National radio regulators and the laboratories they accredit check how much radio energy a phone puts into the body. For this a field probe must be carried over liquid-filled phantoms, point by point, for hours, more steadily than a person can. They need a bench-mounted, six-axis jointed robot arm with a holder for the probe. They buy by tender: each figure below is checked at delivery, and the lowest price that meets them all wins.

The bench has four holes for M12 screws from below, on a 260 mm circle. The tool face follows ISO 9409-1-31.5-4-M5. The probe weighs 0.4 kg, is 420 mm long and is held by a neck 38 mm in diameter and 67 mm long. The control cabinet is bought separately; it drives six 200 V servo motors and 24 V brakes. Users need a 6 mm air line at the elbow and 14 signal wires at the wrist. The arm must hold its pose when power fails.

The maker is a machine builder with a small machining shop. No tool for a single piece may cost over €12,000, and two fitters build each arm.

| Item | Target or limit |
|---|---|
| Volume | 200 a year |
| Payload | 6 kg, centred up to 100 mm beyond the tool face and 50 mm off its axis |
| Reach, column axis to wrist centre | 858 mm |
| Repeatability | ±0.2 mm |
| Turn of column; of probe | at least ±150°; ±180° |
| Speed of the three main axes | at least 200°/s |
| Width of forearm and wrist, without free leads | at most 150 mm |
| Metal of the arm | none within 350 mm of the probe's tip |
| Mass with probe and mounting | at most 90 kg |
| Supply to cabinet | 220 V single phase, 2.5 kVA |
| Room | dry, 0 to 40 °C |
| Works cost, without cabinet | €16,000 |

---

**What 6 kg at full stretch asks**

The payload weighs 59 N. I set the shoulder 140 mm ahead of the column axis, the upper arm at 355 mm, and the wrist centre 358 mm along a forearm whose axis lies 100 mm off the elbow pivot. With the elbow fully open the shoulder is 718 mm from the wrist centre, and 140 + 718 gives the 858 mm.

At the wrist the load can sit 196 mm from the centre (190 along, 50 across), so J4 and J5 each need 59 × 0.196 = 11.6 N m, plus a little for the wrist itself. J6 needs 59 × 0.05 = 2.9 N m.

**Keeping the third motor off the elbow**

With J3's motor at the elbow, J2 would carry the payload at the full distance: 59 × 0.908 = 54 N m, and the motor's weight as well. I put both motors at the shoulder instead. J3 turns a 140 mm crank, and a 355 mm link passes the motion to an equal lever at the elbow. J2 then carries the load as if it hung on the elbow pivot: 59 × 0.355 = 21 N m. With an estimated 11.5 kg of elbow, forearm and wrist, and a 4.5 kg upper arm, J2 needs about 69 N m. J3 needs about 53 N m: 33 for the payload, the rest for forearm and wrist.

The price is a limited elbow, 25° to 147° between arm and crank. At the closed end J3's peak of 245 N m puts 245 / (0.14 × sin 25°) = 4.1 kN in the link.

**Gears that leave no play**

At 858 mm, ±0.2 mm is a band of 1.6 arc minutes. A planetary gearbox with 3 arc minutes of backlash would move the wrist 0.75 mm. All six axes therefore get strain wave gears, and the main three share one size, 32.

Ratios follow from speed. At 4,800 rpm a 160:1 gear gives only 180°/s. J1 and J3 get 100:1, J2 gets 120:1; J1 is held to 237°/s, J3 and J2 run at 288 and 240°/s.

With 70% efficiency, a 1.25 N m motor gives J1 and J3 87 N m. J2's longer motor is limited by its gear to 137 N m. J4 gives 17.9, J5 16.5 and J6 5.4 N m. J1 lifts nothing; I estimate 14 kg m² at full stretch, so its 245 N m peak reaches 200°/s in about 0.2 s.

J2's peak of 353 N m crosses to the arm through eight M6 screws on a 46 mm circle. On a shim with friction 0.4 that needs 4.8 kN a screw; class 12.9 gives 15 kN at 70% of yield. Crossed roller bearings carry J1, J2, J3's crank, J4 and J6, one each, because one such ring takes tilt as well as load.

**An iron foot under an aluminium arm**

The base is grey iron. Its 180 mm bearing seat then grows with the bearing; in aluminium it would open by about 0.04 mm from 20 to 40 °C. Its weight counts toward the 90 kg, but no motor has to move it. Turret, upper arm, link, elbow housing and forearm are A356-T6, because J1 has to swing them. The 90 mm seats in the turret's cheeks do open by 0.02 mm. Those rings are clamped endwise, but whether the clamp stops them creeping stays open: its force must be worked out.

**A forearm that passes between phantoms**

A 100 W servo in line with J5's gear would make the fork more than 200 mm wide over its covers. I lay it across the forearm, 142.5 mm behind the axle, and drive the gear by a toothed belt. Width over both covers is 130 mm. The belt runs ahead of the 100:1 gear, so its stretch reaches the wrist divided by 100.

Two thin ball bearings in the fork's far arm locate the wrist endwise. The near bearing slides on its journal, so that heat or a slightly wide fork can't strain the axle. J6's 50 W servo stands in the wrist body itself; a shaft and bevels through J5 would need setting on every arm.

**Keeping metal away from the tip**

An aluminium adapter takes the tool face. Below it, post and holder are black acetal and the probe's wing screws are nylon. The lowest steel is a holder screw 428 mm above the tip; the probe's own brass plug ends at 420 mm.

**Leads across the joints**

Slip rings would cost more and add contacts to small signals. Every lead crosses the joints as plain cable instead. Under the turret the harness rolls in two U-shaped loops. At J4 it coils 2.5 times round a hollow shaft, and at J5 the J6 leads wind on a drum like a clock spring. The probe's own lead hangs in a free loop of 345 mm; at a full turn of -360° I estimate that it needs 314. Air ends at the elbow's roof, so it stays out of the coil.

**When the controller overruns**

J1 meets a polyurethane sleeve at 171°. Its mild steel pin is meant to bend in a full-speed crash, and is renewed. J2 has two 25 mm pins of 42CrMo4. For an estimated 21 kN, 17 mm from the seat, stress is 21,000 × 17 / 1,530 = 233 MPa, where the steel yields above 650. The cast seat governs, with about 100 MPa of at least 165. J3 has rubber bumpers; whether they take a full-speed run-in has to be worked out. J6 has no stop of its own and relies on the controller. An overrun would tear the probe's lead, so it still needs a trailing stop or a coupling that pulls free.

An overrun of J4 or J5 would tear 200 V leads and earth wires, so both have a fixed stop. A 10 mm dowel in the forearm's neck meets another in the elbow's front at 170°. J4 therefore turns ±165°, though its coil would bear ±190°; the brief allows that. J4's peak of 53 N m puts 53 / 0.058 = 914 N on the elbow's dowel, 17 mm from its seat: 914 × 17 / 98 = 159 MPa. J5 is stopped at 123° by a 6 mm plate of mild steel under the J6 housing, whose tongue meets the fork's far arm. J5's peak of 37 N m puts 37 / 0.06 = 617 N on it, 10 mm from the nearest screws. If the metal beside one screw bore it all, stress would be 617 × 10 / 36 = 171 MPa. Dowels and plate are soft: they are meant to bend in a full-speed crash, and are renewed. That crash is to be tested.

**Making 200 a year**

Pressure dies for the castings would break the tooling limit, so they are sand cast, with drafted sides and only their seats, faces and holes machined. The four covers of elbow, forearm and wrist are simple ABS mouldings that part on the joint face. Battery cover, well cover, cable shelf and coil guards are laser-sintered PA12 and need no tool. Thin flat metal pieces are laser-cut; most round ones are turned. Motor flange, cap and lid are each used three times, which spreads set-up cost.

Bought in are gears, motor windings and magnets, complete small servos, brakes, encoders, bearings, seals, belt, connectors and probe.

**Building and servicing**

The three main motors are built on the bench. Then come base, J1 bearing and gear, harness, turret, upper arm, crank, elbow, link, forearm and wrist, with the harness threaded through each link as it goes on. Covers and probe come last. Split grommets follow the plugs.

Once the arm is propped, a main motor comes off, brake and all, without disturbing its joint, because four separate screws keep the gear's outer ring in place. Each joint has two 3 mm holes for a gauge that sets its zero. The two screws that plug J5's grease ports must be M4 × 6; longer ones would reach the gear.

**Against the brief**

- Payload: met on holding torque. J2 69 of 137 N m, J3 53 of 87, J4 and J5 about 12 of 17.9 and 16.5, J6 2.9 of 5.4. Duty cycle to be tested.
- Reach: met, 858 mm.
- Repeatability: to be tested.
- Turn: met, column ±170°, probe ±360°. The probe's lead has only about 30 mm to spare at the worse end, and a very limp lead could rub on the holder's screws: its length and stiffness must be settled before release.
- Speed: 237, 240 and 288°/s, within what the ratios allow; to be tested under load.
- Width: met, 130 mm.
- Metal near the tip: met by the probe's mounting, 428 mm, and its plug, 420 mm, against 350. Missed in poses that bring the tip back under the arm or beside the column, so the controller must bar them.
- Mass: not shown. The design figure is 81.7 kg (arm 70, plate 10.5, probe and holder 1.2). Estimates made link by link add up to about 5 kg more, which leaves little to spare under 90, so it is to be weighed, and the mounting plate lightened if it is over.
- Supply: motors total 1.8 kW rated, but the main three at peak torque and full speed give 1.0 + 1.5 + 1.2 = 3.7 kW at the joints, which at 70% efficiency takes 5.3 kW from the motors. The controller must limit them together; peaks on 2.5 kVA to be tested.
- Holding without power: every axis has a brake. The main ones hold 2 N m at the motor, 200 N m or more after the gear, for 69 at most: met. Those of the small servos are to be tested under load, and J5's acts through the belt, so it holds only while the belt is whole. On a pulley of 14.3 mm radius the loaded wrist pulls it with 12 / 100 / 0.0143 = 8.4 N, and J5's peak with 37 / (100 × 0.7) / 0.0143 = 37 N. With its preload added, the belt has to be checked against its maker's limit. It must be inspected at every service, and renewed when worn, with the wrist propped.
- Bench holes, tool face, probe neck, air and signals: met, with M12 on 260 mm, M5 on 31.5 mm, a bore of 38 × 67 mm, a 6 mm union and 14 contacts.
- Room: to be tested at 0 and 40 °C.
- Works cost and tool cost: not costed; both must be, against €16,000 and €12,000 a tool, before release. Shared size 32 gears and motor parts, sand castings and sintered covers serve them.
- Two fitters: to be tested on the first build, and timed for 200 a year. The heaviest castings are an estimated 27 kg or less.

design.py (build123d, millimetres) builds the pieces and their assembly, and ends with product, the parts list, where each made piece names the folder of its shop programs. Its other words: bodies: what moves as one, the first standing still; joins: how the copies of a body hold; joints: a tree, each at 0 in the pose drawn; loops: pins that close a linkage; couples: gears, screws, belts and cables; cables: drawn only; order: each copy with the way it comes from, and how far; show: about six seconds of the product at work; stands: false if it is held, hung or bolted down; mounted: what a wall, door or bench holds; yearly: how many are made in a year; spec: the ratings, loads, sizes and flows of such a product; drives: what moves each axis; tools: tool points with their payload. Part 1 of 5:

FILE: design.py
"""Six-axis parallel-link arm, 6 kg and 858 mm, with a field probe on its flange. The arm points along -x; near is -y, far is +y."""

import math
from collections import defaultdict, namedtuple
from functools import cache

from build123d import *


# ---------------------------------------------------------------- axes and pose
J2_OUT, J2_HIGH = 140, 465  # shoulder axis: ahead of J1, above the bench
ARM = 355  # J2 to J3, and the parallel link
CRANK = 140  # crank and elbow lever
OFFSET = 100  # J3 to the forearm's axis
FOREARM = 358  # J3 to the wrist centre, along the forearm
FLANGE = 90  # wrist centre to the tool face
LEAN, DROOP, TILT = 17, 15, 2  # upper arm ahead of plumb, forearm below level, probe off plumb
J2_RANGE, J3_RANGE = (-55, 100), (25, 147)  # of the lean, and of the opening between upper arm and crank

# ---------------------------------------------------------------- shop sizes
FIT = 0.04  # play of a pilot, taken off the shaft
TIGHT, BOND = 0.005, 0.05  # a shaft over the bore of its ball bearing (k5); a bore over what is bonded in it
PRESS, SNUG = 0.012, 0.01  # a pivot pin over its bearings' bore (m5); play of a ground pilot that centres a cup
NIP = 0.3  # a flange stands off by so much, so that it bears on the bearing's ring at any width within its tolerance
SHIM, FOIL = 0.5, 0.2  # shims that set a bearing's end play; friction shims under the cups
LEAD = 0.5  # lead-in chamfer
BREAK = 0.3  # cut edges that a hand meets are broken by so much; they are drawn square
DOWEL_SLOT = (2, 0.02)  # a dowel that only clocks a piece stands in a slot: its play along it and across it (F8)
DRAFT = 1.5  # of castings and mouldings
PITCH = {3: 0.5, 4: 0.7, 5: 0.8, 6: 1, 8: 1.25, 10: 1.5, 12: 1.75}
CLEAR = {3: 3.4, 4: 4.5, 5: 5.5, 6: 6.6, 8: 9, 10: 11, 12: 13.5}
SINK = {3: 6, 4: 8, 5: 9.5, 6: 10.5}  # counterbores
CAP_HEAD = {3: (5.5, 2.5), 4: (7, 3), 5: (8.5, 4), 6: (10, 5), 8: (13, 6), 12: (18, 10)}  # ISO 4762: head, key
BUTTON_HEAD = {3: (5.7, 1.65, 2), 4: (7.6, 2.2, 2.5), 6: (10.5, 3.3, 4), 8: (14, 4.4, 5)}  # ISO 7380: head, height, key
POINT = 140  # drill point
FORMING_HOLE, FORMING_PITCH = 2.5, 1.1  # for a 3 mm screw that forms its thread in nylon
ZERO_HOLE, ZERO_SPAN = (3, 4), 20  # a reamed hole on each side of every joint; a gauge's two pins enter them when the joint is at its zero
GREASE_PORT, GREASE_WAY = (6, 8), 3.3  # thread and depth for a nipple or plug, and the way behind it
TIE_HOLE, TIE_STEM, TIE_STRAP = 6.8, 6, (5, 1.2)  # push-in cable ties
WIDE_TIE, SLIM_TIE, COIL_TIE = (19, 11.5), (15, 13), (12, 11.5)  # bore and height of their eyes
USER_LEAD, J6_LEAD, EARTH_LEAD = 5, 3, 2.5  # diameters of the probe's cable, of each J6 lead and of the earth wires

Bolts = namedtuple("Bolts", "size circle count start", defaults=(0,))
Ring = namedtuple("Ring", "bore outer width")
Gear = namedtuple("Gear", "outer width bolts drop pitch boss boss_high bore cup_bolts stand hub shaft key")
Servo = namedtuple("Servo", "square flange corner pilot bolts shaft reach shoulder key stator brake length side")
Shell = namedtuple("Shell", "thread square screws plug long cable")

# ---------------------------------------------------------------- bought units
GEAR_32 = Gear(110, 14, Bolts(5, 100, 12), 23.8, 81.28, 52, 7, 26, Bolts(5, 40, 8), 6.2, 31.4, 14, 5)
GEAR_20 = Gear(70, 7.5, Bolts(3, 62, 12), 21.3, 50.8, 32, 4.5, 16, Bolts(3, 24, 8), 4.7, 20.9, 8, 3)
GEAR_17 = Gear(60, 5.5, Bolts(3, 54, 12), 7.5, 43.18, 28, 2, 14, Bolts(3, 21, 6), 1, 10.5, 8, 2)  # short cup
GEAR_14 = Gear(50, 6, Bolts(3, 44, 6), 18.5, 35.56, 23, 3, 11, Bolts(3, 17, 6), 4, 14.6, 6, 2)
SERVO_100 = Servo(60, 6, 80, 50, Bolts(5, 70, 4, 45), 8, 19.5, 7.5, 3, 42, 68, 86, 180)  # flat type
SERVO_50 = Servo(40, 4, 54, 30, Bolts(3, 45, 2, 135), 6, 12.3, 2.5, 2, 48, 82, 104, 90)
PLUG_BODY, PLUG_TONGUES = (9, 10, 5.5), [(7, 4, 3), (5, 5, 3)]  # of the servos' angled plugs; neither the power nor the encoder tongue enters the other's socket
MOTOR_SHELL, SIGNAL_SHELL = Shell(44.5, 50.8, 39.7, 50, 84, 16), Shell(38.1, 44.5, 34.9, 44, 84, 12)  # MIL-DTL-5015, shells 28 and 24
USER_SHELL = Shell(16, 26, 20, 20, 60, 8)  # M16, IEC 61076-2-106
J1_ROLLER, MAIN_ROLLER, J4_ROLLER, J6_ROLLER = Ring(120, 180, 25), Ring(60, 90, 13), Ring(50, 80, 13), Ring(30, 55, 10)
BALL_6003, BALL_6000, BALL_6004, BALL_688, BALL_684 = Ring(17, 35, 10), Ring(10, 26, 8), Ring(20, 42, 12), Ring(8, 16, 5), Ring(4, 9, 4)
EAR_BALL, J5_BALL, TRUNNION_BALL = Ring(60, 78, 10), Ring(50, 65, 7), Ring(35, 47, 7)
J1_SEAL, MAIN_SEAL, MOTOR_SEAL = Ring(150, 170, 10), Ring(70, 80, 5), Ring(17, 30, 7)
J4_SEAL, J4_GEAR_SEAL, J6_SEAL = Ring(60, 70, 5), Ring(30, 47, 7), Ring(40, 50, 5)
SHIMS = [(19, 25.9), (83, 89.9), (30, 41.9), (30.1, 38)]  # bore and outside: motor, J2 and J3, pivots, J6
STATOR, MAGNETS = Ring(51, 70, 18), Ring(40, 49.8, 18)
WINDING = 5  # end windings beyond the stack
LONGER = 20  # the J2 motor's stack is longer by so much
BRAKE, BRAKE_BOLTS = Ring(8, 56, 29), Bolts(3, 48, 3)
ENCODER, ENCODER_BOLTS, ENCODER_EAR = Ring(8, 38, 11), Bolts(3, 46, 2, 90), 2
LUG_THICK, LUG_BARREL, LUG_LONG, LUG_WASHER = 0.8, 4.3, 10, 0.6  # crimp ring terminals, each on a serrated washer
J1_BUFFER, J2_BUFFER = Ring(16, 40, 30), Ring(25, 50, 25)  # polyurethane sleeves
SQUEEZE = 0.3  # of a sleeve under its pin's head
BUMPER, BUMPER_STUD = (25, 20, 2), (6, 10)  # polyurethane stud buffer: diameter, height, plate; its stud
BELT_PITCH, BELT_TEETH, BELT_WIDE, PULLEY_TEETH = 3, 125, 6, 30  # HTD 3M
BELT_SPAN = (BELT_TEETH - PULLEY_TEETH) * BELT_PITCH / 2
PULLEY_LONG, PULLEY_NOSE, PULLEY_RIM = 9, 1.5, 32

# ---------------------------------------------------------------- base and J1 (heights above the bench)
PLATE_SIDE, PLATE_THICK, PLATE_CORNER = 300, 15, 30
BENCH_BOLTS = Bolts(12, 260, 4)  # tapped from below
FOOT_SIDE, FOOT_TOP, FOOT_CORNER = 292, 37, 30
FOOT_BOLTS = Bolts(12, 250 * math.sqrt(2), 4, 45)  # on a 250 square
FOOT_DOWELS, FOOT_DOWEL_DEEP = [(-132, 95), (132, -95)], 11  # the foot has a hole for the first and a slot for the second
FOOT_SPOT = (24, 4)  # diameter and depth of the spot faces
DRUM, BASE_WALL, BASE_TOP = 290, 8, 139
COLLAR, COLLAR_BORE, COLLAR_TOP = 270, 260, 145  # dust collar inside the turret's skirt
COLLAR_CORE, COLLAR_LOW = 254, 126  # it is cored so wide, and bored smooth down to this height, where the cable loops roll through it
BASE_FLOOR, WELL_FLOOR, BASE_HOLLOW, BASE_RELIEF = 31, 52, (188, 42), (264, 20)  # the last two: diameter and roof of the hollow underside
DRAINS, GUTTER = Bolts(6, 240, 4, 20), 12  # in the trough's floor; two gutters so wide lead out under the foot
POST = 60  # carries the J1 cup
J1_BEARING = 70  # underside of the bearing
J1_STEP, J1_BORE, RACE_WALL = 162, J1_ROLLER.outer + 0.02, 212  # the bore is the middle of H7
J1_BEARING_TOP = J1_BEARING + J1_ROLLER.width
RACE_TOP = J1_BEARING_TOP + 2  # the wall stands on, to centre the clamp ring
CLAMP_THICK, CLAMP_BOLTS = 14, Bolts(6, 196, 12, 15)
RETAINER, RETAINER_BOLTS, RETAINER_THREAD = Ring(84, 138, 8), Bolts(5, 102, 8), 10
TABLE_TOP, GEAR_SINK = 129, 5
J1_SEAT = TABLE_TOP - GEAR_SINK
POST_TOP = J1_SEAT - GEAR_32.drop - FOIL
TURRET_BOLTS = [(67 * math.cos(math.radians(a)), 67 * math.sin(math.radians(a))) for b in (0, 180) for a in (b - 54, b - 18, b + 18, b + 54)]  # M8, in reach between the cheeks
TABLE_DOWEL = (0, 67)
BOX_FACE, BOX_WIDE, BOX_TOP = 160, 128, 135  # connector box
PANEL_WIDE, PANEL_HIGH, PANEL_THICK, PANEL_MID = 122, 92, 3, 87
BOX_WINDOW = (100, 74)
PANEL_SCREWS = [(u, v) for u in (-56, 56) for v in (-36, 36)]  # M4
SHELLS, SOCKETS = [MOTOR_SHELL, SIGNAL_SHELL, USER_SHELL], [(-24, 10), (27, 13), (15, -25)]  # motors, encoders, user signals: no plug fits another's socket
AIR_INLET, PANEL_EARTH = (39, -23), (-30, -27)
BATTERY_FACE, BATTERY_PAD, BATTERY_MID = 150, (92, 124), 90  # pad on the far side of the base: its face, width and top; middle of the cover
BATTERY_BOX, BATTERY_WALL, BATTERY_EAR = (70, 61, 34), 2, 3
BATTERY_SCREWS, BATTERY_LEAD = [(-40, 0), (40, 0)], ((-22, 21), 13)  # M4; the lead's hole
BOARD_AT, BOARD_SIZE, BOARD_THICK, BOARD_LIFT = (0, -9), (60, 34), 1.6, 10
BOARD_SCREWS = [(u, v) for u in (-26, 26) for v in (-13, 13)]
BOARD_PEGS = [(-23.24, 6), (23.24, -6)]  # of the cell holder
BOARD_HEADER = (14, -10.5)  # middle of the first row of its output pins
STOP_FACE, STOP_THICK, STOP_WIDE, STOP_NOSE = 150, 14, 70, 30  # J1 stop block
STOP_LOW, STOP_SHOULDER, STOP_SCREWS = 108, 136, [(-25, 122), (25, 122)]
STOP_PIN_AT, STOP_PIN_HEAD = 18, 20  # the dog meets the pin's sleeve 1 degree past J1's range; in a crash at full speed the mild steel pin bends, and is renewed
DOG_FACE, DOG_LOW, DOG_BLADE = 147, 141, (12, 34)  # at the back of the turret: its seat, lower end, width and reach of its blade
DOG_FOOT, DOG_MID, DOG_RIM = (50, 32, 12), 188, 3  # width, height and thickness of its foot, its middle; the pad's margin round it
DOG_DOWELS, DOG_SCREWS = [[(y, DOG_MID + z) for y in (-17, 17)] for z in (-9, 7)]  # 8 and M8
DOG_SLIP, DOG_PAD_FLANK = 8.05, 7  # the dog's holes slip over both dowels, which share a blow; the pad's flanks slope at 45 degrees
DOG_THREAD, TIE_THREAD, EARTH_THREAD = 15, 6.5, 8.5
BASE_EARTH, EARTH_BOSS = (118, 8, 34), 14  # M4, on a faced boss in the trough
J1_ZERO = (60, 129)  # angle, and height on the base

# ---------------------------------------------------------------- turret (cheek sizes from the middle plane)
SKIRT, DECK_EDGE, DECK, TURRET_WALL = 141, 253, 259, 7
WELL, WELL_SEAT, HUB_LOW, HUB_BORE = 158, 143, 125, 120
WELL_MOUTH, WELL_COVER, WELL_SCREWS = 122, (178, 127, 3), [(x, y) for x in (-80, 80) for y in (-24, 24)]  # width of the mouth; diameter, width and thickness of its cover; M4
WELL_RIB = Ring(104, 108, 5)  # under the cover
J1_OUTLET, TURRET_EARTH = (-71, 0), (106, -14)  # grease outlet from above the J1 bearing; M4 in the near pad, along and across its web
CHEEK_IN, CHEEK_FOOT, CHEEK_HEAD, CHEEK_ROUND = 64, 122, 106, 61
CHEEK_FRONT, CHEEK_CHIN, CHEEK_BACK = (-96, 185), (-197, 410), (69, DECK_EDGE)
CHEEK_SLOPE = 28  # rear edge, from plumb
FACET = [(-113, -83, 220), (-88, -113, 220), (-176, -113, 365)]  # bevel on the cheek's front corner
CHEEK_ROOM_TOP = 384  # the hollow ends below the spot face
CHEEK_FACE, CHEEK_SPOT = 104, 156  # spot face round the motor
CHEEK_BOSS, CHEEK_BOSS_FACE = 102, 52
MAIN_BEARING = 58  # inner face of the J2 and J3 bearings
MAIN_SEAT = CHEEK_FACE - GEAR_SINK
CHEEK_GROMMET, CHEEK_GROMMET_HOLE = (-134, 360), 25  # the motor plugs pass its hole
J2_STOPS = [(-165, 379), (-56, 461)]  # pins in the far cheek; the arm meets their sleeves 3 degrees past each end of J2's range, 17 from their seats
J2_STOP_BOSS, J2_STOP_FACE, J2_STOP_SPOT, J2_STOP_WASHER = 44, 54, 32, Ring(8.4, 30, 3)  # boss and its inner face; a run-in at full speed, 21 kN, gives 235 MPa in the pin and 100 in its seat
CHEEK_OUTLET = 79  # grease outlet in each cheek's crown, from the middle plane
CHEEK_HOLES = [(-108, 368), (-112, 316), (-12, 346), (-12, 304)]  # M8, for lifting brackets
HARNESS_AT, HARNESS_HOLE = -112, 36  # in the deck
J1_LOOP, J1_TIES, TIE_HIGH = 121.5, 50, 15  # radius of the cable loops, angle of their clamps, height of a clamp's eyes
TIE_FOOT, TIE_EYES, TIE_SCREWS = (12, 50, 3), (-12, 12), [(0, -20), (0, 20)]  # a clamp's foot, and its two ties and two M4 along the loop
TIE_TOP, TIE_WEB, TIE_PAD, TIE_PAD_AT = 194, (62, 7), (30, 50, 1), 115  # the upper clamps hang under faced pads, on two webs from hub to skirt; the pads are low, so that the webs feed them
SHELF, SHELF_TOP, SHELF_RIM = Ring(184, 268, 3), 165, (RACE_WALL, 10)  # carries the loops' upper legs over the connectors, where no bend ever rolls; diameter and height of its fence
SHELF_ENDS, SHELF_RAMP, SHELF_POST, SHELF_POSTS = 85, (25, 12), 14, (-30, 0, 30)  # its ends, length and fall of their ramps; its posts on the J1 clamp ring, and their angles

# ---------------------------------------------------------------- main motors (from the circular spline's seat) inside
MOTOR_FLANGE, MOTOR_FACE, MOTOR_DIAMETER = 116, 26, 84
O_RING = (84, 2, 1.5)  # bore, cord, depth of its recess
SPLINE_BOLTS, SPLINE_THREAD = Bolts(5, GEAR_32.bolts.circle, 4), 13  # every third screw holds the circular spline alone, which so stays when the motor is taken off
FLANGE_BOLTS = [SPLINE_BOLTS._replace(start=start) for start in (30, 60)]
FLANGE_INLET, FLANGE_ROOM, GALLERY_PLUG = (15, 50, 18.3), 36, 4  # angle, radius and height of the grease inlet, and the room that its gallery ends in
SEAL_AT = 21
FRONT_BEARING = SEAL_AT + MOTOR_SEAL.width + 1
STACK_AT, REAR_BEARING, MOTOR_BACK, MOTOR_END = 40, 66, 77, 124
CAP_BORE, CAP_WALL, CAP_ROUND, CAP_LAP = 74, 5, 5, 3
LID, LID_SPIGOT, LID_RECESS, LID_HOLE = 6, 2, 56, 10  # the lid closes the cap after the leads are coupled
HOUSING_BOLTS, CAP_BOLTS = Bolts(3, 77, 4, 45), Bolts(3, 65, 3, 60)
LEAD_HOLE, MOTOR_EARTH = Bolts(4.5, 61, 1, 150), Bolts(3, 65, 1, 80)
CAP_SOCKETS, CAP_SOCKET_THREAD = [(255, 96), (285, 111)], (10, 0.75)  # angle and height of the power and encoder sockets; size and pitch
CAP_FLAT, CAP_FLAT_LOW = 41.3, 87  # seats of the sockets
INNER_PLUGS, INNER_PLUG, INNER_PLUG_AT = (205, 325), (8, 20, 9), 24.5  # couplings on the brake's back, for power and signals: angles, size, radius
PLUG_AXIS, PLUG_REACH = 17.5, 24  # of the angled plugs on the sockets
WAVE_KEY, BRAKE_KEY = (5, 16, 10), (2, 8, 85)  # width, length, middle
CUP_WASHER = 2
OUTPUT_BOLTS, OUTPUT_SINK, OUTPUT_DOWEL = Bolts(6, 46, 8, 22.5), 7.2, (24.5, 0)  # on a friction shim they hold 800 N m
OUTPUT_SPIGOT, OUTPUT_SHIM = (25, 12), 59
OUTPUT_SLOT_DEEP = 7  # for the shaft's dowel, in upper arm and crank
OUTPUT_NUT, OUTPUT_PITCH, NUT_HOLES = Ring(MAIN_ROLLER.bore, 71, 3.5), 1, Bolts(2.5, 65.5, 4)  # clamps the bearing's inner ring; holes for a pin spanner
SLEEVE_BORE, SLEEVE_RELIEF, SLEEVE_HOLES = 83, (87, 11), Bolts(4, 87, 4)  # old grease leaves by these holes and the relief

# ---------------------------------------------------------------- upper arm, crank, link and lever
ARM_HALF, ARM_WAIST, ARM_WALL, ARM_EDGE, SLOT = 50, 48, 6, 9, 26
HUB_ROUND, EAR_ROUND, ARM_FRONT, ARM_BACK = 54, 37, 50, 21
ARM_PADS = (70, 293)  # the sides are faced below and above these
LOW_SLOT, HIGH_SLOT = 44, (309, 256)  # where each slot ends: in front; in front and behind
EAR_SEAT, EAR_SHOULDER = 32, 72  # inner face of the ear's bearing, and the bore behind it
J3_OVERRUN = 0.7  # J3's bumpers touch so far past its range, 2.5 degrees before any metal would
CRANK_BUMPER, ARM_BUMPER, LEDGE = 126, (26, 239), 8  # along the crank's flank; face and height of the pad on the arm's back; wall behind the seat in the slot
ARM_TIE, LEVER_TIE, CRANK_CLIP = (-33, 64), 10, 105  # where the harness is tied in the arm and on the lever, and the user cable clipped under the crank
ARM_EARTHS, ARM_EARTH_WAY = [(-20, 65), (-8, 65)], (-14, 102)  # M4 on the far side, and the hole that their lugs pass
SHOULDER_ZERO = 58  # J2's and J3's zero holes lie in a row ahead of the axis, from the far boss inward, with the arm plumb and the crank level
ARM_THROAT = (76, 110)  # the hollow widens between these
LEVER_HALF, CRANK_HUB, PIN_BOSS = 24, 40, 26
LEVER_TOP, LEVER_NOSE, LEVER_LIP, LEVER_ARCH, LEVER_FILLET = 48, -54, 34, 16, 8.5
LEVER_FRONT_SCREWS, LEVER_REAR_SCREWS = [(-40, -18), (-40, 18)], [(58, -18), (58, 18)]  # M6
LEVER_DOWELS, LEVER_SLOT_DEEP = [(-14, 14), (18, -14)], 8  # the lever has a hole for the first and a slot for the second
LEVER_CABLE = ((-39, 0), 20)
POCKET_DEEP = 14  # lightening pockets of the crank
LINK_IN, LINK_EYE, LINK_END, LINK_BELLY, LINK_THICK = 26, 31, 16, 27, 18  # its front is straight and its belly behind, to clear the arm
LINK_FACE = (LINK_IN + ARM_HALF + LINK_THICK) / 2
LINK_CLIPS, CLIP_REACH, CLIP_FOOT = [160, 235], 14, 2.4  # heights of the cable clips
PIVOT_BEARING = 34  # inner face of the pivot bearings
PIN_BORE = BALL_6004.bore - 0.01  # M7, in crank and lever: the pins stand 0.02 tight
PIVOT_OUT = PIVOT_BEARING + BALL_6004.width
PIN_HEAD, PIN_HEAD_THICK, PIN_WASHER, PIVOT_LIP = 26, 3, Ring(8.4, 23, 4), 36  # the washer is DIN 6340
PIVOT_CAP, PIVOT_CAP_THICK, PIVOT_CAP_ROOM, PIVOT_BOLTS = 60, 7, 5, Bolts(3, 50, 4, 45)

# ---------------------------------------------------------------- elbow and J4 (along the forearm's axis, from J3)
ELBOW_WIDE, ELBOW_HIGH, ELBOW_CORNER, ELBOW_WALL = 110, 2 * (OFFSET - LEVER_TOP), 24, 7
ELBOW_FRONT, ELBOW_REAR = -66, 65
ELBOW_ROOM, ELBOW_LEDGE, J4_BOSS, J4_BOSS_AT = (-46, 51), (-34, -38), 78, 29  # the ledge, its end and top, takes the lever's front screws
SIDE_AT, SIDE_SIZE, SIDE_THICK, SIDE_SINK, SIDE_WINDOW = 0, (116, 52), 2, 1, (4, 64, 32)
SIDE_SCREWS = [(u, v) for u in (-52, 52) for v in (-20, 20)]  # M3
GASKET, GASKET_FREE, GASKET_WIDE = 1, 1.5, 4.5  # foam under the rims of the rear and wrist covers: fitted, free
REAR_ROWS = [(ELBOW_REAR + GASKET, 0, 0), (111, 1.4, 0.3), (136, 2.5, 2.4), (156, 3.9, 6.6), (171, 6.6, 12.6), (182, 11.8, 20), (188, 19, 26)]  # x, inset, drop of the top
COVER_WALL, PIN_DRAFT = 2.5, 0.75
REAR_SCREWS, REAR_POST = [(u, v) for u in (-39, 39) for v in (-24, 22)], 80  # M4, on standoffs so long
J4_LEADS, USER_HOLE = ((33, -36), 16), ((38, -33), 13)  # in the rear wall and in the floor; plugs, lugs and coupling pass them
ELBOW_EARTHS = [(45, 2, -90), (-33, -36, -20)]  # M4 in the rear face, and the turn of their lugs
AIR_OUT, AIR_SPOT = (-38, 28, 50), 18  # the user's air outlet, on a spot face in the roof
J4_RING, J4_RING_THICK, J4_RING_BOLTS = 104, 8, Bolts(4, 91, 6)
J4_BEARING = ELBOW_FRONT + 2
J4_COLLAR, J4_CUP, J4_BORE, J4_HOLLOW, J4_WINDOW, J4_SINK = -46, 40, 21, 24, (15, 22, 18), 4.4  # hollow shaft; the screws' heads are sunk in its collar
J4_TURN, LINER = 135, 1.5  # the shaft's turn as drawn; rubber in its window
COIL_TURNS, COIL_ENDS = 2.5, (-37, 3)  # of the cables round the shaft, from a tie in the near wall to one in the shaft
GUARD, GUARD_AT, GUARD_EAR, GUARD_SINK = Ring(86, 89, 52), -1, (21, 7), 2  # smooth shells over floor and roof; height and size of their ears, and depth of their screws' heads
J4_PILOT, J4_DOWEL, J4_SLOT_DEEP = 4, (19.5, 0), 6  # the shaft has a hole for the dowel and the forearm a slot
J4_STOP, J4_STOP_SEAT, J4_STOP_BOSS = (41, 58), (10, 16), (10, 24)  # dowel in the elbow's front: angle and radius, its hole, and radius and length of its boss
J4_DOG, J4_DOG_SEAT = (-83, 131), (10, 18)  # dowel in the neck, opposite the first: x, angle from the top to the far side, and its hole; they meet 5 degrees past J4's range
J4_INLET, J4_OUTLET, J4_ZERO = (15, 74.5), (57, 8), -61  # grease: angle and place on the motor flange; place in the roof. Zero hole in the roof
J4_SEAT = J4_CUP + GEAR_20.drop
J4_SEAL_AT, J4_CUP_ROOM = 30, 54
J4_MOTOR, J4_FLANGE = 81, 80
FOREARM_BOLTS = Bolts(4, 39, 8, 22.5)

# ---------------------------------------------------------------- forearm and J5
NECK, NECK_FACE, NECK_END, NECK_WALL, NECK_BACK, NECK_BORE = 100, -75, -144, 8, -95, 24
FORK_BACK, FORK_HALF, FORK_HIGH, FORK_CORNER, FORK_DRAFT = -160, 42, 47, 34, 3
FORK_GAP, FORK_ROOT, NEAR_NOSE, FAR_NOSE = 35, -255, 45, 34
FAR_HALF, FAR_POCKET = 50, [(-322, 21), (-268, 28)]  # the far arm locates the wrist along its axle, and is thicker; ends and half heights of the pocket between its ribs
J5_MOTOR = BELT_SPAN - FOREARM
MOTOR_ROOM, MOTOR_WINDOW = (-249, -170, 39), (67, 63)
COVER_BACK, COVER_HIGH, COVER_CORNER = -164, 42, 30
NEAR_COVER, FAR_COVER = (41.5, 23, 11), (30, 15, 5)  # nose radius, depth, edge radius
NEAR_SCREWS, FAR_SCREWS = [(x, z) for x in (-294, -209) for z in (-36, 36)], [(x, s * z) for x, z in ((-309, 30), (-209, 36)) for s in (-1, 1)]
COVER_SEAT = 3.5  # under the heads of the cover screws
SLIDE_THICK, SLIDE_SCREWS, SLIDE_PLAY = 6, [(x, z) for x in (-263, -176) for z in (-15, 15)], 3  # J5 motor plate
LEAD_OUT, LEAD_GROMMET = (-128, 50), 13  # probe lead on the neck: x, angle from the top to the far side; its coupling passes the hole
J5_BODY, J5_FLANGE, J5_FLANGE_OUT, J5_BOLTS = 63, 76, 47, Bolts(3, 70, 6, 30)
J5_CUP, J5_PLATE, J5_BOSS, J5_PLAY = 31.5, (4, 7), 47, 0.2
J5_PORTS = Bolts(4, 40, 2, 75)  # grease inlet and outlet in the bearing plate; the screws that plug them seat on their heads, clear of the gear
J5_SEAT = J5_CUP + GEAR_17.drop
J5_KEYS = [(2, 6, 41), (2, 6, 55.5)]
PULLEY_AT = 52
TRUNNION_SHOULDER, TRUNNION_LAND = (43, 1.5), 39  # bore and width of the fork's shoulder between the two far bearings; what bears on their inner rings
TRUNNION_AT = FAR_HALF - 2 * TRUNNION_BALL.width - TRUNNION_SHOULDER[1]
TRUNNION_BORE, TRUNNION_PILOT, TRUNNION_BOLTS, TRUNNION_SINK = 17, 3, Bolts(3, 28.5, 4, 45), 3.2  # it is screwed to the wrist, and turns with it
SPOOL, SPOOL_DISC, SPOOL_MOUTH = Ring(19, 22, 8.5), (52, 50.5, 53.5), (125, 130)  # its drum winds the J6 leads; its flange and that one's faces; start and angle of the drum's mouth
FORK_LAND, FORK_CLIP, FORK_EARTHS, J5_ZERO = -259, -26, (22, 8), 38.5  # where the clip for those leads and two M4 earth lugs stand, and their heights; zero hole on top of the far arm

# ---------------------------------------------------------------- wrist, J6 and probe (from the wrist centre, z away from the tool)
WRIST_LONG, WRIST_HALF, WRIST_CORNER, WRIST_LOW, WRIST_TOP = 76, 33, 7, -53, 36
WRIST_ROOM, WRIST_ROOM_AT, WRIST_ROOM_CORNER = (50, 45.5), 0.75, 8.5
J6_MOTOR, J6_SEAT, J6_DISC = -32, -44.5, Ring(11.5, 37, 3)  # the clamp disc lies between two friction shims
J6_BEARING = J6_SEAT - GEAR_14.drop - FOIL - J6_DISC.width - J6_ROLLER.width
J6_PORTS, J6_ZERO = [(9.5, -35.5), (-9.5, -48.5)], -75  # grease inlet and outlet in the body's back; zero hole in the housing's back
J6_WAVE_ROOM, J5_RELIEF, J5_BORE = (38, 1.5), 61, J5_BALL.outer - 0.02  # the bore is N7
PLUG_WAY, WRIST_EARTH = (14, 30, -9), (31, 24)  # channel from the trunnion's bore up beside the servo, which its plugs pass: width, back and floor; M4 in the body's top
HUMP_PLATE = WRIST_TOP + 2
HUMP_ROWS = [(HUMP_PLATE + GASKET, 53.5, 0), (50, 52.3, 0.35), (62, 49.3, 0.75), (73, 43, 1.4), (82, 33, 3), (88, 24, 6), (91, 16, 10)]  # z, rear face, inset
HUMP_SCREWS, HUMP_POST = [(x, y) for x in (-29, 29) for y in (-14, 14)], 35  # M3, on standoffs so long
J6_FLANGE, J6_FLANGE_LOW, J6_BODY, J6_LOW = 92, -63, 73, -84
J6_SCREWS = [(x, y) for x in (-32, 32) for y in (-25, 25)]  # M4
J5_STOP = (50, 44, 6)  # plate under the J6 housing: width and reach of its tongue, thickness; the tongue meets the fork's far arm 3 degrees past J5's range
TOOL_BOSS, TOOL_RECESS, TOOL_BOLTS, TOOL_PIN = 40, (20, 3), Bolts(5, 31.5, 4, 45), 5  # ISO 9409-1-31.5-4-M5
COUPLING_AT, COUPLING, COUPLING_SCREWS = Pos(-WRIST_LONG / 2, 13, -26), (11, 36, 9), [(-10, 0), (10, 0)]  # of the probe lead, on the wrist's front: diameter, length, stand-off
ADAPTER, ADAPTER_TOP, ADAPTER_LOW = 56, -85, -114
ADAPTER_SLOT_DEEP = 5.5  # for the flange's pin
STUD, STUD_IN_ADAPTER, STUD_IN_POST = 10, 16, 20
TOOL_POST, POST_LOW = 33, -212
HOLDER, HOLDER_TOP, HOLDER_LOW, HOLDER_BORE, HOLDER_STEP = 62, -153, -282, 38, -215
POST_BORE, POST_ROOF, POST_WAY, POST_WAY_AT = 18, -144.5, 5.5, (50, -147.5)  # the probe's lead goes in at this angle and height
POST_WINDOW, POST_SLIT = (-168, 24, 12), 4.5  # its plug goes in by a window that the holder covers, and the lead is slid up a slit: middle, length, width
SERVICE_LOOP, SERVICE_LOOP_OUT = [(50, 95, -148), (66, 80, -208), (108, 60, -198)], 79  # of that lead, behind the holder and above the wing screws: radius, angle and height of its corners; its run out from the post
POST_SCREWS = [(180, -163), (180, -202)]  # angle, height
WING_SCREWS = [(240, -232, 0), (240, -268, 90), (150, -255, 90)]  # angle, height, turn of the wings
PROBE_PLUG = 28
PROBE_BODY, PROBE_LOW, PROBE_BALL, PROBE_BALL_AT, PROBE_STEM, PROBE_TIP = 54, -404, 25, -422, 9, -635

# ---------------------------------------------------------------- frames
NEAR, FAR, DOWN, ALONG = Rot(90, 0, 0), Rot(90, 180, 0), Rot(180, 0, 0), Rot(0, 90, 0)  # z turned to -y, +y, -z, +x
BACK, FRONT = Location(Plane.YZ), Location(Plane((0, 0, 0), (0, -1, 0), (-1, 0, 0)))  # upright faces that look to +x and -x
SHOULDER = Pos(-J2_OUT, 0, J2_HIGH)
UPPER_ARM, CRANK_AT = SHOULDER * Rot(0, -LEAN, 0), SHOULDER * Rot(0, -DROOP, 0)
LEVER_AT = Pos((UPPER_ARM * Pos(Z=ARM)).position) * Rot(0, -DROOP, 0)
LINK_AT = Pos((CRANK_AT * Pos(X=CRANK)).position) * Rot(0, -LEAN, 0)
ELBOW = LEVER_AT * Pos(Z=OFFSET)
WRIST = Pos((ELBOW * Pos(X=-FOREARM)).position) * Rot(0, TILT, 0)
PANEL, BATTERY = Pos(BOX_FACE, 0, PANEL_MID) * BACK, Pos(0, BATTERY_FACE, BATTERY_MID) * FAR
BOARD, STOP, DOG = BATTERY * Pos(*BOARD_AT, BOARD_LIFT) * Rot(Z=180), Pos(X=-STOP_FACE) * FRONT, Pos(X=DOG_FACE) * BACK
LOW, HIGH = (Align.CENTER, Align.CENTER, Align.MIN), (Align.CENTER, Align.CENTER, Align.MAX)


# ================================================================ features
def half_section(*corners):
    """Half of a turned section, through corners (diameter, z) or (diameter, z, chamfer)."""
    spots, outline = [Vector(c[0] / 2, c[1]) for c in corners], []
    for k, corner in enumerate(corners):
        sides = (spots[k - 1], spots[(k + 1) % len(spots)]) if len(corner) > 2 else ()
        outline += [spots[k] + (side - spots[k]).normalized() * corner[2] for side in sides] or [spots[k]]
    with BuildSketch(Plane.XZ) as section:
        with BuildLine():
            Polyline(*outline, close=True)
        make_face()
    return section.sketch


def tube_section(bore, outer, low, high, edge=LEAD):
    return half_section((bore, low, edge), (outer, low, edge), (outer, high, edge), (bore, high, edge))


def rounded_outline(plane, *corners):
    """A face through corners (u, v, radius)."""
    with BuildSketch(plane) as outline:
        with BuildLine():
            Polyline(*[c[:2] for c in corners], close=True)
        make_face()
        for u, v, radius in corners:
            if radius:
                fillet(outline.vertices().sort_by_distance((u, v, 0))[0], radius)
    return outline.sketch


def circle_of(bolts):
    return PolarLocations(bolts.circle / 2, bolts.count, bolts.start)


def point_of(diameter):
    return diameter / 2 / math.tan(math.radians(POINT / 2))


@cache
def blind_shape(diameter, depth, drill, further):
    with BuildPart() as hole:
        step = [(diameter, -depth), (drill, -depth)] if drill < diameter else []
        revolve(half_section((0, 0), (diameter, 0), *step, (drill, -depth - further), (0, -depth - further - point_of(drill))), Axis.Z)
    return hole.part


def tapped(size, depth):
    """Blind threads at the current locations, drilled two pitches deeper."""
    add(blind_shape(size, depth, round(size - PITCH[size], 1), 2 * PITCH[size]), mode=Mode.SUBTRACT)


def reamed(diameter, depth, further=1):
    """Blind dowel holes at the current locations."""
    add(blind_shape(diameter, depth, diameter - 0.2, further), mode=Mode.SUBTRACT)


def dowel_slot(diameter, centre, spot, height):
    """Mouth of the slot for a dowel; it points at the centre on which the piece is located."""
    along, across = DOWEL_SLOT
    with BuildSketch(Plane.XY.offset(height)) as slot:
        with Locations(spot):
            SlotCenterToCenter(along, diameter + across, rotation=math.degrees(math.atan2(spot[1] - centre[1], spot[0] - centre[0])))
    return slot.sketch


def grease_port(length):
    """A thread for a nipple or plug at the current locations, and the way from it."""
    add(blind_shape(*GREASE_PORT, GREASE_PORT[0] - 1, 2), mode=Mode.SUBTRACT)
    drilled(GREASE_WAY, length)


def zero_hole(spot):
    with Locations(spot):
        reamed(*ZERO_HOLE, 0.5)


def drilled(diameter, depth):
    Cylinder(diameter / 2, depth, align=HIGH, mode=Mode.SUBTRACT)


def bored(*steps):
    """A stepped bore at the current locations, through (diameter, depth), with a lead-in at each step."""
    corners, top = [(0, 0)], 0
    for diameter, depth in steps:
        corners += [(diameter + 2 * LEAD, -top), (diameter, -top - LEAD), (diameter, -depth)]
        top = depth
    with BuildPart() as bore:
        revolve(half_section(*corners, (0, -top)), Axis.Z)
    add(bore.part, mode=Mode.SUBTRACT)


def keyway(shaft, width, length, middle):
    """The seat of a round-ended key, on the +y side of a shaft along z."""
    with BuildSketch(Plane.XZ.offset(-(shaft / 2 - 0.6 * width))) as seat:
        with Locations((0, middle)):
            SlotOverall(length, width, rotation=90)
    extrude(seat.sketch, amount=-width, mode=Mode.SUBTRACT)


def radial(angle, radius, height):
    """On a cylinder about z, looking outward."""
    return Rot(Z=angle) * Pos(radius, 0, height) * BACK


def pad_outline(plane, middle, wide, high):
    """A cast pad across the parting, whose upper and lower edges fall away from it."""
    fall = wide / 2 * math.tan(math.radians(DRAFT))
    return rounded_outline(plane, *[(s * y, middle + s * (high / 2 + fall * (not y)), 0) for s in (-1, 1) for y in (wide / 2, 0, -wide / 2)])


# ================================================================ base and J1
def make_mounting_plate():
    with BuildPart() as plate:
        with BuildSketch():
            RectangleRounded(PLATE_SIDE, PLATE_SIDE, PLATE_CORNER)
        extrude(amount=PLATE_THICK)
        with Locations((0, 0, PLATE_THICK)):
            for bolts in (FOOT_BOLTS, BENCH_BOLTS):
                with circle_of(bolts):
                    drilled(bolts.size, PLATE_THICK)
            with Locations(*FOOT_DOWELS):
                reamed(8, 10, 0.5)
    return plate.part


def base_pads():
    """Angle, face, width and top of the connector box and of the pads for battery and stop."""
    return (0, BOX_FACE, BOX_WIDE, BOX_TOP), (90, BATTERY_FACE, *BATTERY_PAD), (180, STOP_FACE, STOP_WIDE + 4, STOP_SHOULDER)


@cache
def base_skin():
    with BuildPart() as base:
        with BuildSketch(Plane.XY.offset(PLATE_THICK)):
            RectangleRounded(FOOT_SIDE + 4, FOOT_SIDE + 4, FOOT_CORNER)
        extrude(amount=FOOT_TOP - PLATE_THICK, taper=DRAFT)
        revolve(half_section((0, FOOT_TOP), (DRUM + 3, FOOT_TOP), (DRUM - 1, BASE_TOP), (COLLAR + 0.5, BASE_TOP), (COLLAR, COLLAR_TOP), (0, COLLAR_TOP)), Axis.Z)
        for angle, face, wide, top in base_pads():
            with BuildSketch(Plane(radial(angle, face, 0))):
                Polygon((-wide / 2 - 2.5, PLATE_THICK), (wide / 2 + 2.5, PLATE_THICK), (wide / 2, top), (-wide / 2, top), align=None)
            extrude(amount=-40)
    return base.part


@cache
def base_room():
    """Cable trough round the bearing wall, the gear's grease well, and the way to the connectors."""
    inner = DRUM - 2 * BASE_WALL
    with BuildPart() as room:
        revolve(rounded_outline(Plane.XZ, (0, COLLAR_TOP + 10, 0), (0, POST_TOP, 0), (POST / 2, POST_TOP, 0), (POST / 2, WELL_FLOOR, 4), (J1_STEP / 2, WELL_FLOOR, 4),
                                (J1_STEP / 2, RACE_TOP, 0), (RACE_WALL / 2, RACE_TOP, 0), (RACE_WALL / 2, BASE_FLOOR, 5), (inner / 2, BASE_FLOOR, 5),
                                (inner / 2, BASE_TOP - 18, 5), (COLLAR_CORE / 2, BASE_TOP - 8, 5), (COLLAR_CORE / 2, COLLAR_TOP + 10, 0)), Axis.Z)
        with BuildSketch(Plane(PANEL).offset(10)):
            RectangleRounded(*BOX_WINDOW, 4)
        extrude(amount=RACE_WALL / 2 + 8 - BOX_FACE - 10)
        with Locations(BASE_EARTH):
            Cylinder(EARTH_BOSS / 2, BASE_EARTH[2] - BASE_FLOOR, align=HIGH, mode=Mode.SUBTRACT)
    return room.part


@cache
def base_hollow():
    with BuildPart() as hollow:
        revolve(rounded_outline(Plane.XZ, (0, 0, 0), (BASE_RELIEF[0] / 2 + 1, 0, 0), (BASE_RELIEF[0] / 2, BASE_RELIEF[1], 3), (BASE_HOLLOW[0] / 2 + 1, BASE_RELIEF[1], 3),
                                (BASE_HOLLOW[0] / 2, BASE_HOLLOW[1], 6), (0, BASE_HOLLOW[1], 0)), Axis.Z)
    return hollow.part


def tie_spots(height):
    """Of the two J1 loops' clamps, on the base's floor or under the turret's webs."""
    return [Rot(Z=side * J1_TIES) * Pos(J1_LOOP, 0, height) * Rot(Y=180 * (height > SKIRT)) for side in (-1, 1)]


def tie_screws(height, above=0):
    return [spot * Pos(u, v, above) for spot in tie_spots(height) for u, v in TIE_SCREWS]


def shelf_posts(above=0):
    return [Rot(Z=angle) * Pos(CLAMP_BOLTS.circle / 2, 0, J1_BEARING_TOP + CLAMP_THICK + above) for angle in SHELF_POSTS]


def j1_zero(above):
    return radial(J1_ZERO[0], DRUM / 2, J1_ZERO[1] + above)


def foot_slot():
    return dowel_slot(8, *FOOT_DOWELS, PLATE_THICK)


def make_base():
    cup = POST_TOP
    with BuildPart() as base:
        add(base_skin())
        add([base_room(), base_hollow()], mode=Mode.SUBTRACT)
        revolve(half_section((0, cup), (GEAR_32.bore - SNUG, cup), (GEAR_32.bore - SNUG, cup + 4, LEAD), (0, cup + 4)), Axis.Z)  # pilot of the cup
        revolve(half_section((POST + 20, J1_BEARING), (J1_BORE, J1_BEARING), (J1_BORE, RACE_TOP - LEAD), (J1_BORE + 2 * LEAD, RACE_TOP), (POST + 20, RACE_TOP)), Axis.Z, mode=Mode.SUBTRACT)
        with Locations((0, 0, cup)), circle_of(GEAR_32.cup_bolts):
            tapped(5, 13)
        with Locations((0, 0, RACE_TOP)), circle_of(CLAMP_BOLTS):
            tapped(6, 13)
        with Locations((0, 0, FOOT_TOP)):
            with circle_of(FOOT_BOLTS):
                CounterBoreHole(CLEAR[12] / 2, FOOT_SPOT[0] / 2, FOOT_SPOT[1], FOOT_TOP)
        with Locations(Pos(*FOOT_DOWELS[0], PLATE_THICK) * DOWN):
            reamed(8, FOOT_DOWEL_DEEP)
        extrude(foot_slot(), amount=FOOT_DOWEL_DEEP, mode=Mode.SUBTRACT)
        with Locations((0, 0, BASE_FLOOR)), circle_of(DRAINS):
            drilled(CLEAR[DRAINS.size], BASE_FLOOR)
        with Locations(*tie_screws(BASE_FLOOR)):
            tapped(4, TIE_THREAD)
        with Locations((0, 0, COLLAR_TOP)):
            bored((COLLAR_BORE, COLLAR_TOP - COLLAR_LOW))
        with Locations(Pos(Z=PLATE_THICK)), PolarLocations(DRAINS.circle / 2, 2, 0, 180):
            Box(BOX_FACE, GUTTER, BASE_RELIEF[1] - PLATE_THICK, align=(Align.MIN, Align.CENTER, Align.MIN), mode=Mode.SUBTRACT)
        with Locations(BASE_EARTH):
            tapped(4, EARTH_THREAD)
        with Locations(BATTERY):
            with Locations(*BATTERY_SCREWS):
                tapped(4, 9)
            with Locations(BOARD_AT), Locations(*BOARD_SCREWS):
                tapped(3, 7.5)
            with Locations(BATTERY_LEAD[0]):
                drilled(BATTERY_LEAD[1], 22)
        zero_hole(j1_zero(0))
        with Locations(PANEL), Locations(*PANEL_SCREWS):
            tapped(4, 10)
        with Locations(STOP), Locations(*STOP_SCREWS):
            drilled(8, 30)
    return base.part


def make_j1_table():
    low, shoulder = J1_BEARING + NIP - J1_SEAT, J1_BEARING_TOP - J1_SEAT
    with BuildPart() as table:
        revolve(half_section((RETAINER.bore, low, LEAD), (J1_ROLLER.bore + TIGHT, low, 1), (J1_ROLLER.bore + TIGHT, shoulder), (RETAINER.outer, shoulder), (RETAINER.outer, shoulder + 2), (J1_SEAL.bore - FIT, shoulder + 2, LEAD),
                             (J1_SEAL.bore - FIT, 0), (J1_SEAL.bore - 4 * FIT, 0.5), (J1_SEAL.bore - 4 * FIT, GEAR_SINK, 1), (GEAR_32.outer, GEAR_SINK, LEAD), (GEAR_32.outer, 0), (RETAINER.bore, 0, LEAD)), Axis.Z)
        with circle_of(GEAR_32.bolts):
            tapped(5, SPLINE_THREAD)
        with Locations((0, 0, GEAR_SINK)):
            with Locations(J1_OUTLET):
                drilled(GREASE_WAY, GEAR_SINK - shoulder - 1)
            with Locations(*TURRET_BOLTS):
                tapped(8, 14)
            with Locations(TABLE_DOWEL):
                reamed(6, 8)
        with Locations(Pos(Z=low) * DOWN), circle_of(RETAINER_BOLTS):
            tapped(5, RETAINER_THREAD)
    return table.part


def make_j1_retainer():
    with BuildPart() as ring:
        with BuildSketch():
            Circle(RETAINER.outer / 2)
            Circle(RETAINER.bore / 2, mode=Mode.SUBTRACT)
            with circle_of(RETAINER_BOLTS):
                Circle(CLEAR[5] / 2, mode=Mode.SUBTRACT)
        extrude(amount=RETAINER.width)
    return ring.part


def make_j1_clamp_ring():
    floor, ledge = CLAMP_THICK - J1_SEAL.width, RACE_TOP + NIP - J1_BEARING_TOP
    with BuildPart() as ring:
        revolve(half_section((J1_STEP, 0, LEAD), (J1_ROLLER.outer, 0, LEAD), (J1_ROLLER.outer, ledge), (RACE_WALL, ledge, LEAD), (RACE_WALL, CLAMP_THICK, 1), (J1_SEAL.outer, CLAMP_THICK, 1),
                             (J1_SEAL.outer, floor), (J1_STEP, floor)), Axis.Z)
        with Locations((0, 0, CLAMP_THICK)), circle_of(CLAMP_BOLTS):
            drilled(CLEAR[6], CLAMP_THICK)
        with Locations(*shelf_posts(-J1_BEARING_TOP)):
            tapped(4, EARTH_THREAD)
    return ring.part


def make_cable_shelf():
    (ramp, fall), (fence, high), thick, foot = SHELF_RAMP, SHELF_RIM, SHELF.width, J1_BEARING_TOP + CLAMP_THICK
    top = [(-SHELF_ENDS, SHELF_TOP - fall, 1), (ramp - SHELF_ENDS, SHELF_TOP, 40), (SHELF_ENDS - ramp, SHELF_TOP, 40), (SHELF_ENDS, SHELF_TOP - fall, 1)]
    with BuildPart() as shelf:
        extrude(rounded_outline(Plane.YZ, *top, *[(y, z - thick, r) for y, z, r in top[::-1]]), amount=SHELF.outer / 2, dir=(1, 0, 0))
        revolve(tube_section(SHELF.bore, SHELF.outer, foot, SHELF_TOP + high), Axis.Z, mode=Mode.INTERSECT)
        with BuildPart():
            revolve(tube_section(fence - 2 * thick, fence, SHELF_TOP - fall, SHELF_TOP + high, 1), Axis.Z)
            Box(fence, 2 * (SHELF_ENDS - ramp), 2 * SHELF_TOP, align=(Align.MIN, Align.CENTER, Align.MIN), mode=Mode.INTERSECT)
        with Locations(*shelf_posts()):
            Cylinder(SHELF_POST / 2, SHELF_TOP - foot, align=LOW)
        with Locations(*shelf_posts(SHELF_TOP - foot)):
            CounterBoreHole(CLEAR[4] / 2, SINK[4] / 2 + 0.5, SHELF_TOP - foot - thick, SHELF_TOP - foot)
    return shelf.part

def stop_block_outline():
    """From above."""
    half = [(STOP_WIDE / 2, 0, 0), (STOP_WIDE / 2, STOP_THICK, 2), (STOP_NOSE / 2, STOP_THICK, 5.5), (STOP_NOSE / 2, STOP_PIN_AT + STOP_NOSE / 2, 13)]
    return rounded_outline(Plane.XZ.offset(-STOP_LOW), *half, *[(-u, v, r) for u, v, r in half[::-1]])


def make_stop_block():
    with BuildPart() as block:
        extrude(stop_block_outline(), amount=STOP_SHOULDER - STOP_LOW, dir=(0, 1, 0))
        with Locations(Pos(0, STOP_SHOULDER, STOP_PIN_AT) * FAR):
            bored((J1_BUFFER.bore, STOP_SHOULDER - STOP_LOW))
        with Locations((0, 0, STOP_THICK)), Locations(*STOP_SCREWS):
            CounterBoreHole(CLEAR[8] / 2, 7.5, 6, STOP_THICK)
    return block.part


def headed_pin(diameter, length, head=PIN_HEAD):
    """Drawn home by a screw in its end."""
    with BuildPart() as pin:
        revolve(half_section((0, -length), (diameter, -length, 1), (diameter, 0), (head, 0), (head, PIN_HEAD_THICK, LEAD), (0, PIN_HEAD_THICK)), Axis.Z)
        with Locations(Pos(Z=-length) * DOWN):
            tapped(8, 16)
    return pin.part


def make_j1_stop_pin():
    return headed_pin(J1_BUFFER.bore - FIT, STOP_SHOULDER - STOP_LOW + J1_BUFFER.width - SQUEEZE, STOP_PIN_HEAD)


def dog_outline(foot):
    """Of the blade, or of blade and foot."""
    blade, wide, low, top = DOG_BLADE[0] / 2, DOG_FOOT[0] / 2, DOG_MID - DOG_FOOT[1] / 2, DOG_MID + DOG_FOOT[1] / 2
    half = [(blade, DOG_LOW, 1), *([(blade, low, 5.5), (wide, low, 3), (wide, top, 3)] if foot else [(blade, top, 0)])]
    return rounded_outline(Plane.XY, *half, *[(-u, v, r) for u, v, r in half[::-1]])


def make_stop_dog():
    with BuildPart() as dog:
        extrude(dog_outline(True), amount=DOG_FOOT[2], dir=(0, 0, 1))
        extrude(dog_outline(False), amount=DOG_BLADE[1], dir=(0, 0, 1))
        for spots, diameter in ((DOG_DOWELS, DOG_SLIP), (DOG_SCREWS, CLEAR[8])):
            with Locations(*spots):
                Hole(diameter / 2)
    return dog.part


def make_connector_panel():
    with BuildPart() as panel:
        with BuildSketch():
            RectangleRounded(PANEL_WIDE, PANEL_HIGH, 4)
            with Locations(*PANEL_SCREWS):
                Circle(CLEAR[4] / 2, mode=Mode.SUBTRACT)
            for shell, spot in zip(SHELLS, SOCKETS):
                with Locations(spot):
                    Circle(shell.thread / 2 + 0.25, mode=Mode.SUBTRACT)
                    with GridLocations(shell.screws, shell.screws, 2, 2):
                        Circle(3 / 2, mode=Mode.SUBTRACT)
            with Locations(AIR_INLET):
                Circle(12.4 / 2, mode=Mode.SUBTRACT)
            with Locations(PANEL_EARTH):
                Circle(4 / 2, mode=Mode.SUBTRACT)
        extrude(amount=PANEL_THICK)
    return panel.part


def make_battery_board():
    with BuildPart() as board:
        with BuildSketch():
            Rectangle(*BOARD_SIZE)
            with Locations(*BOARD_SCREWS):
                Circle(3.2 / 2, mode=Mode.SUBTRACT)
            with Locations(*BOARD_PEGS):
                Circle(2.64 / 2, mode=Mode.SUBTRACT)
        extrude(amount=BOARD_THICK)
    return board.part


def make_battery_cover():
    wide, high, deep = BATTERY_BOX
    with BuildPart() as cover:
        with BuildSketch():
            RectangleRounded(wide, high, 4)
        extrude(amount=deep)
        fillet(cover.faces().sort_by(Axis.Z)[-1].edges(), 3)
        with BuildSketch():
            RectangleRounded(BATTERY_PAD[0] - 2, high, 4)
        extrude(amount=BATTERY_EAR)
        with BuildSketch():
            RectangleRounded(wide - 2 * BATTERY_WALL, high - 2 * BATTERY_WALL, 4 - BATTERY_WALL)
        extrude(amount=deep - BATTERY_WALL, mode=Mode.SUBTRACT)
        with Locations(*BATTERY_SCREWS):
            Hole(CLEAR[4] / 2)
    return cover.part


# ================================================================ turret
def cheek_side(height):
    """How far the cheek's outer face stands from the middle plane."""
    return CHEEK_FOOT + (CHEEK_HEAD - CHEEK_FOOT) * (height - DECK_EDGE) / (J2_HIGH + CHEEK_ROUND - DECK_EDGE)


@cache
def cheek(wall=0):
    """The near cheek; with a wall, the room inside it."""
    top, nose = J2_HIGH + CHEEK_ROUND, -J2_OUT - CHEEK_ROUND
    crown = (CHEEK_BACK[0] - (top - CHEEK_BACK[1]) * math.tan(math.radians(CHEEK_SLOPE)), top)
    outline = rounded_outline(Plane.XZ.offset(CHEEK_IN + wall), (*CHEEK_FRONT, 0), (CHEEK_BACK[0], CHEEK_FRONT[1], 0), (*CHEEK_BACK, 20), (*crown, 80), (nose, top, CHEEK_ROUND), (nose, CHEEK_CHIN[1], 110))
    a, b, c = map(Vector, FACET)
    with BuildPart() as body:
        extrude(offset(outline, -wall, mode=Mode.PRIVATE) if wall else outline, amount=CHEEK_FOOT + 6 - CHEEK_IN, dir=(0, -1, 0), taper=DRAFT)
        split(bisect_by=Plane((0, -CHEEK_FOOT, DECK_EDGE), z_dir=(0, 1, cheek_side(1) - cheek_side(0))).offset(wall))
        split(bisect_by=Plane(a, z_dir=(c - a).cross(b - a)).offset(wall))
        if wall:
            split(bisect_by=Plane.XY.offset(CHEEK_ROOM_TOP), keep=Keep.BOTTOM)
            fillet([e for e in body.edges() if e.center().Z > CHEEK_ROOM_TOP - 1], 5)
    return body.part


@cache
def turret_drum():
    with BuildPart() as drum:
        revolve(rounded_outline(Plane.XZ, (0, SKIRT, 0), (DRUM / 2, SKIRT, 0), (DRUM / 2, DECK_EDGE, 8), (0, DECK, 0)), Axis.Z)
    return drum.part


def deck_height(radius):
    return DECK - (DECK - DECK_EDGE) * 2 * radius / DRUM


def dog_pad(x, rim=DOG_RIM):
    return pad_outline(Plane.YZ.offset(x), DOG_MID, DOG_FOOT[0] + 2 * rim, DOG_FOOT[1] + 2 * rim)


@cache
def turret_skin():
    with BuildPart() as turret:
        add([turret_drum(), cheek(), mirror(cheek(), Plane.XZ, mode=Mode.PRIVATE)])
        with Locations((0, 0, HUB_LOW)):
            Cylinder(WELL / 2 + TURRET_WALL + 1, SKIRT - HUB_LOW, align=LOW)
        for side in (NEAR, FAR):
            with Locations(SHOULDER * side * Pos(Z=CHEEK_BOSS_FACE)):
                Cone(CHEEK_BOSS / 2, CHEEK_BOSS / 2 + 4, CHEEK_IN - CHEEK_BOSS_FACE, align=LOW)
        loft([dog_pad(DOG_FACE), dog_pad(DOG_FACE - DOG_PAD_FLANK, DOG_RIM + DOG_PAD_FLANK)], ruled=True)
        for spot in j2_stops(CHEEK_IN):
            with BuildSketch(Plane(spot)) as boss:
                Circle(J2_STOP_BOSS / 2)
            for y in (J2_STOP_FACE, cheek_side(spot.position.Z) - 2):
                extrude(boss.sketch, amount=y - CHEEK_IN, taper=DRAFT)
    return turret.part


def tie_pads(height, wider=0):
    with BuildSketch(Plane.XY.offset(height)) as pads:
        with PolarLocations(TIE_PAD_AT, 2, -J1_TIES, 4 * J1_TIES):
            RectangleRounded(TIE_PAD[0] + 2 * wider, TIE_PAD[1] + 2 * wider, 8 + wider)
    return pads.sketch


def turret_lug():
    return Rot(Z=-J1_TIES) * Pos(*TURRET_EARTH, TIE_TOP) * DOWN * Rot(Z=-90)


@cache
def turret_room():
    """The cable ring under the deck, the J1 motor's well, the hollow cheeks, and the ways between them."""
    inner, outer, roof = WELL / 2 + TURRET_WALL + 1, DRUM / 2 - TURRET_WALL, DECK_EDGE - TURRET_WALL
    with BuildPart() as room:
        revolve(rounded_outline(Plane.XZ, (inner, HUB_LOW - 10, 0), (outer, HUB_LOW - 10, 0), (outer, roof, 6), (inner, roof + 2, 6)), Axis.Z)
        with BuildSketch(*[Plane(radial(side * J1_TIES, WELL / 2, TIE_TOP + TIE_PAD[2] + TIE_WEB[1] / 2)) for side in (-1, 1)]):
            SlotOverall(*TIE_WEB)
        extrude(amount=DRUM / 2 - WELL / 2, mode=Mode.SUBTRACT)
        extrude(tie_pads(TIE_TOP), amount=TIE_PAD[2], mode=Mode.SUBTRACT)
        revolve(rounded_outline(Plane.XZ, (0, HUB_LOW - 10, 0), (HUB_BORE / 2, HUB_LOW - 10, 0), (HUB_BORE / 2, WELL_SEAT, 0), (WELL / 2, WELL_SEAT, 0), (WELL / 2, roof, 0), (0, roof, 0)), Axis.Z)
        with BuildSketch(Plane.XY.offset(roof)):  # the well's mouth, between the cheeks
            Circle(WELL / 2 - 1)
            Rectangle(WELL, WELL_MOUTH, mode=Mode.INTERSECT)
        extrude(amount=DECK + 10 - roof)
        with BuildPart(mode=Mode.PRIVATE) as hollow:
            add(cheek(TURRET_WALL))
            revolve(half_section((0, 0), (2 * inner + 2, 0), (2 * inner + 2, DECK), (0, DECK)), Axis.Z, mode=Mode.SUBTRACT)
            split(bisect_by=Plane.XY.offset(roof - 8))
        add([hollow.part, mirror(hollow.part, Plane.XZ, mode=Mode.PRIVATE)])
        with Locations((HARNESS_AT, 0, DECK_EDGE)):
            Cylinder(HARNESS_HOLE / 2, 40)
        with BuildSketch(Plane.YZ):  # windows in the well, for the J1 leads
            with Locations((0, roof - 30)):
                RectangleRounded(84, 40, 10)
        extrude(amount=inner + 6, both=True)
        extrude(dog_pad(outer - 12), amount=20, dir=(1, 0, 0), mode=Mode.SUBTRACT)  # stays solid behind the stop dog
        with Locations(j2_stops(CHEEK_FOOT)[0]):  # and round the forward stop pin
            drilled(J2_STOP_BOSS, CHEEK_FOOT - CHEEK_IN)
    return room.part


def j2_stops(y):
    return [Pos(x, y, z) * FAR for x, z in J2_STOPS]


def well_screws(above=0):
    return [Pos(x, y, deck_height(math.hypot(x, y)) + above) for x, y in WELL_SCREWS]


def cheek_outlets():
    return [SHOULDER * Pos(0, side * CHEEK_OUTLET, CHEEK_ROUND) for side in (-1, 1)]


def shoulder_zero(step, radius):
    return Pos(-radius, SHOULDER_ZERO - step * ZERO_SPAN) * FRONT


def turret_zeros():
    return j1_zero(ZERO_SPAN), SHOULDER * shoulder_zero(0, CHEEK_BOSS / 2 + 3)
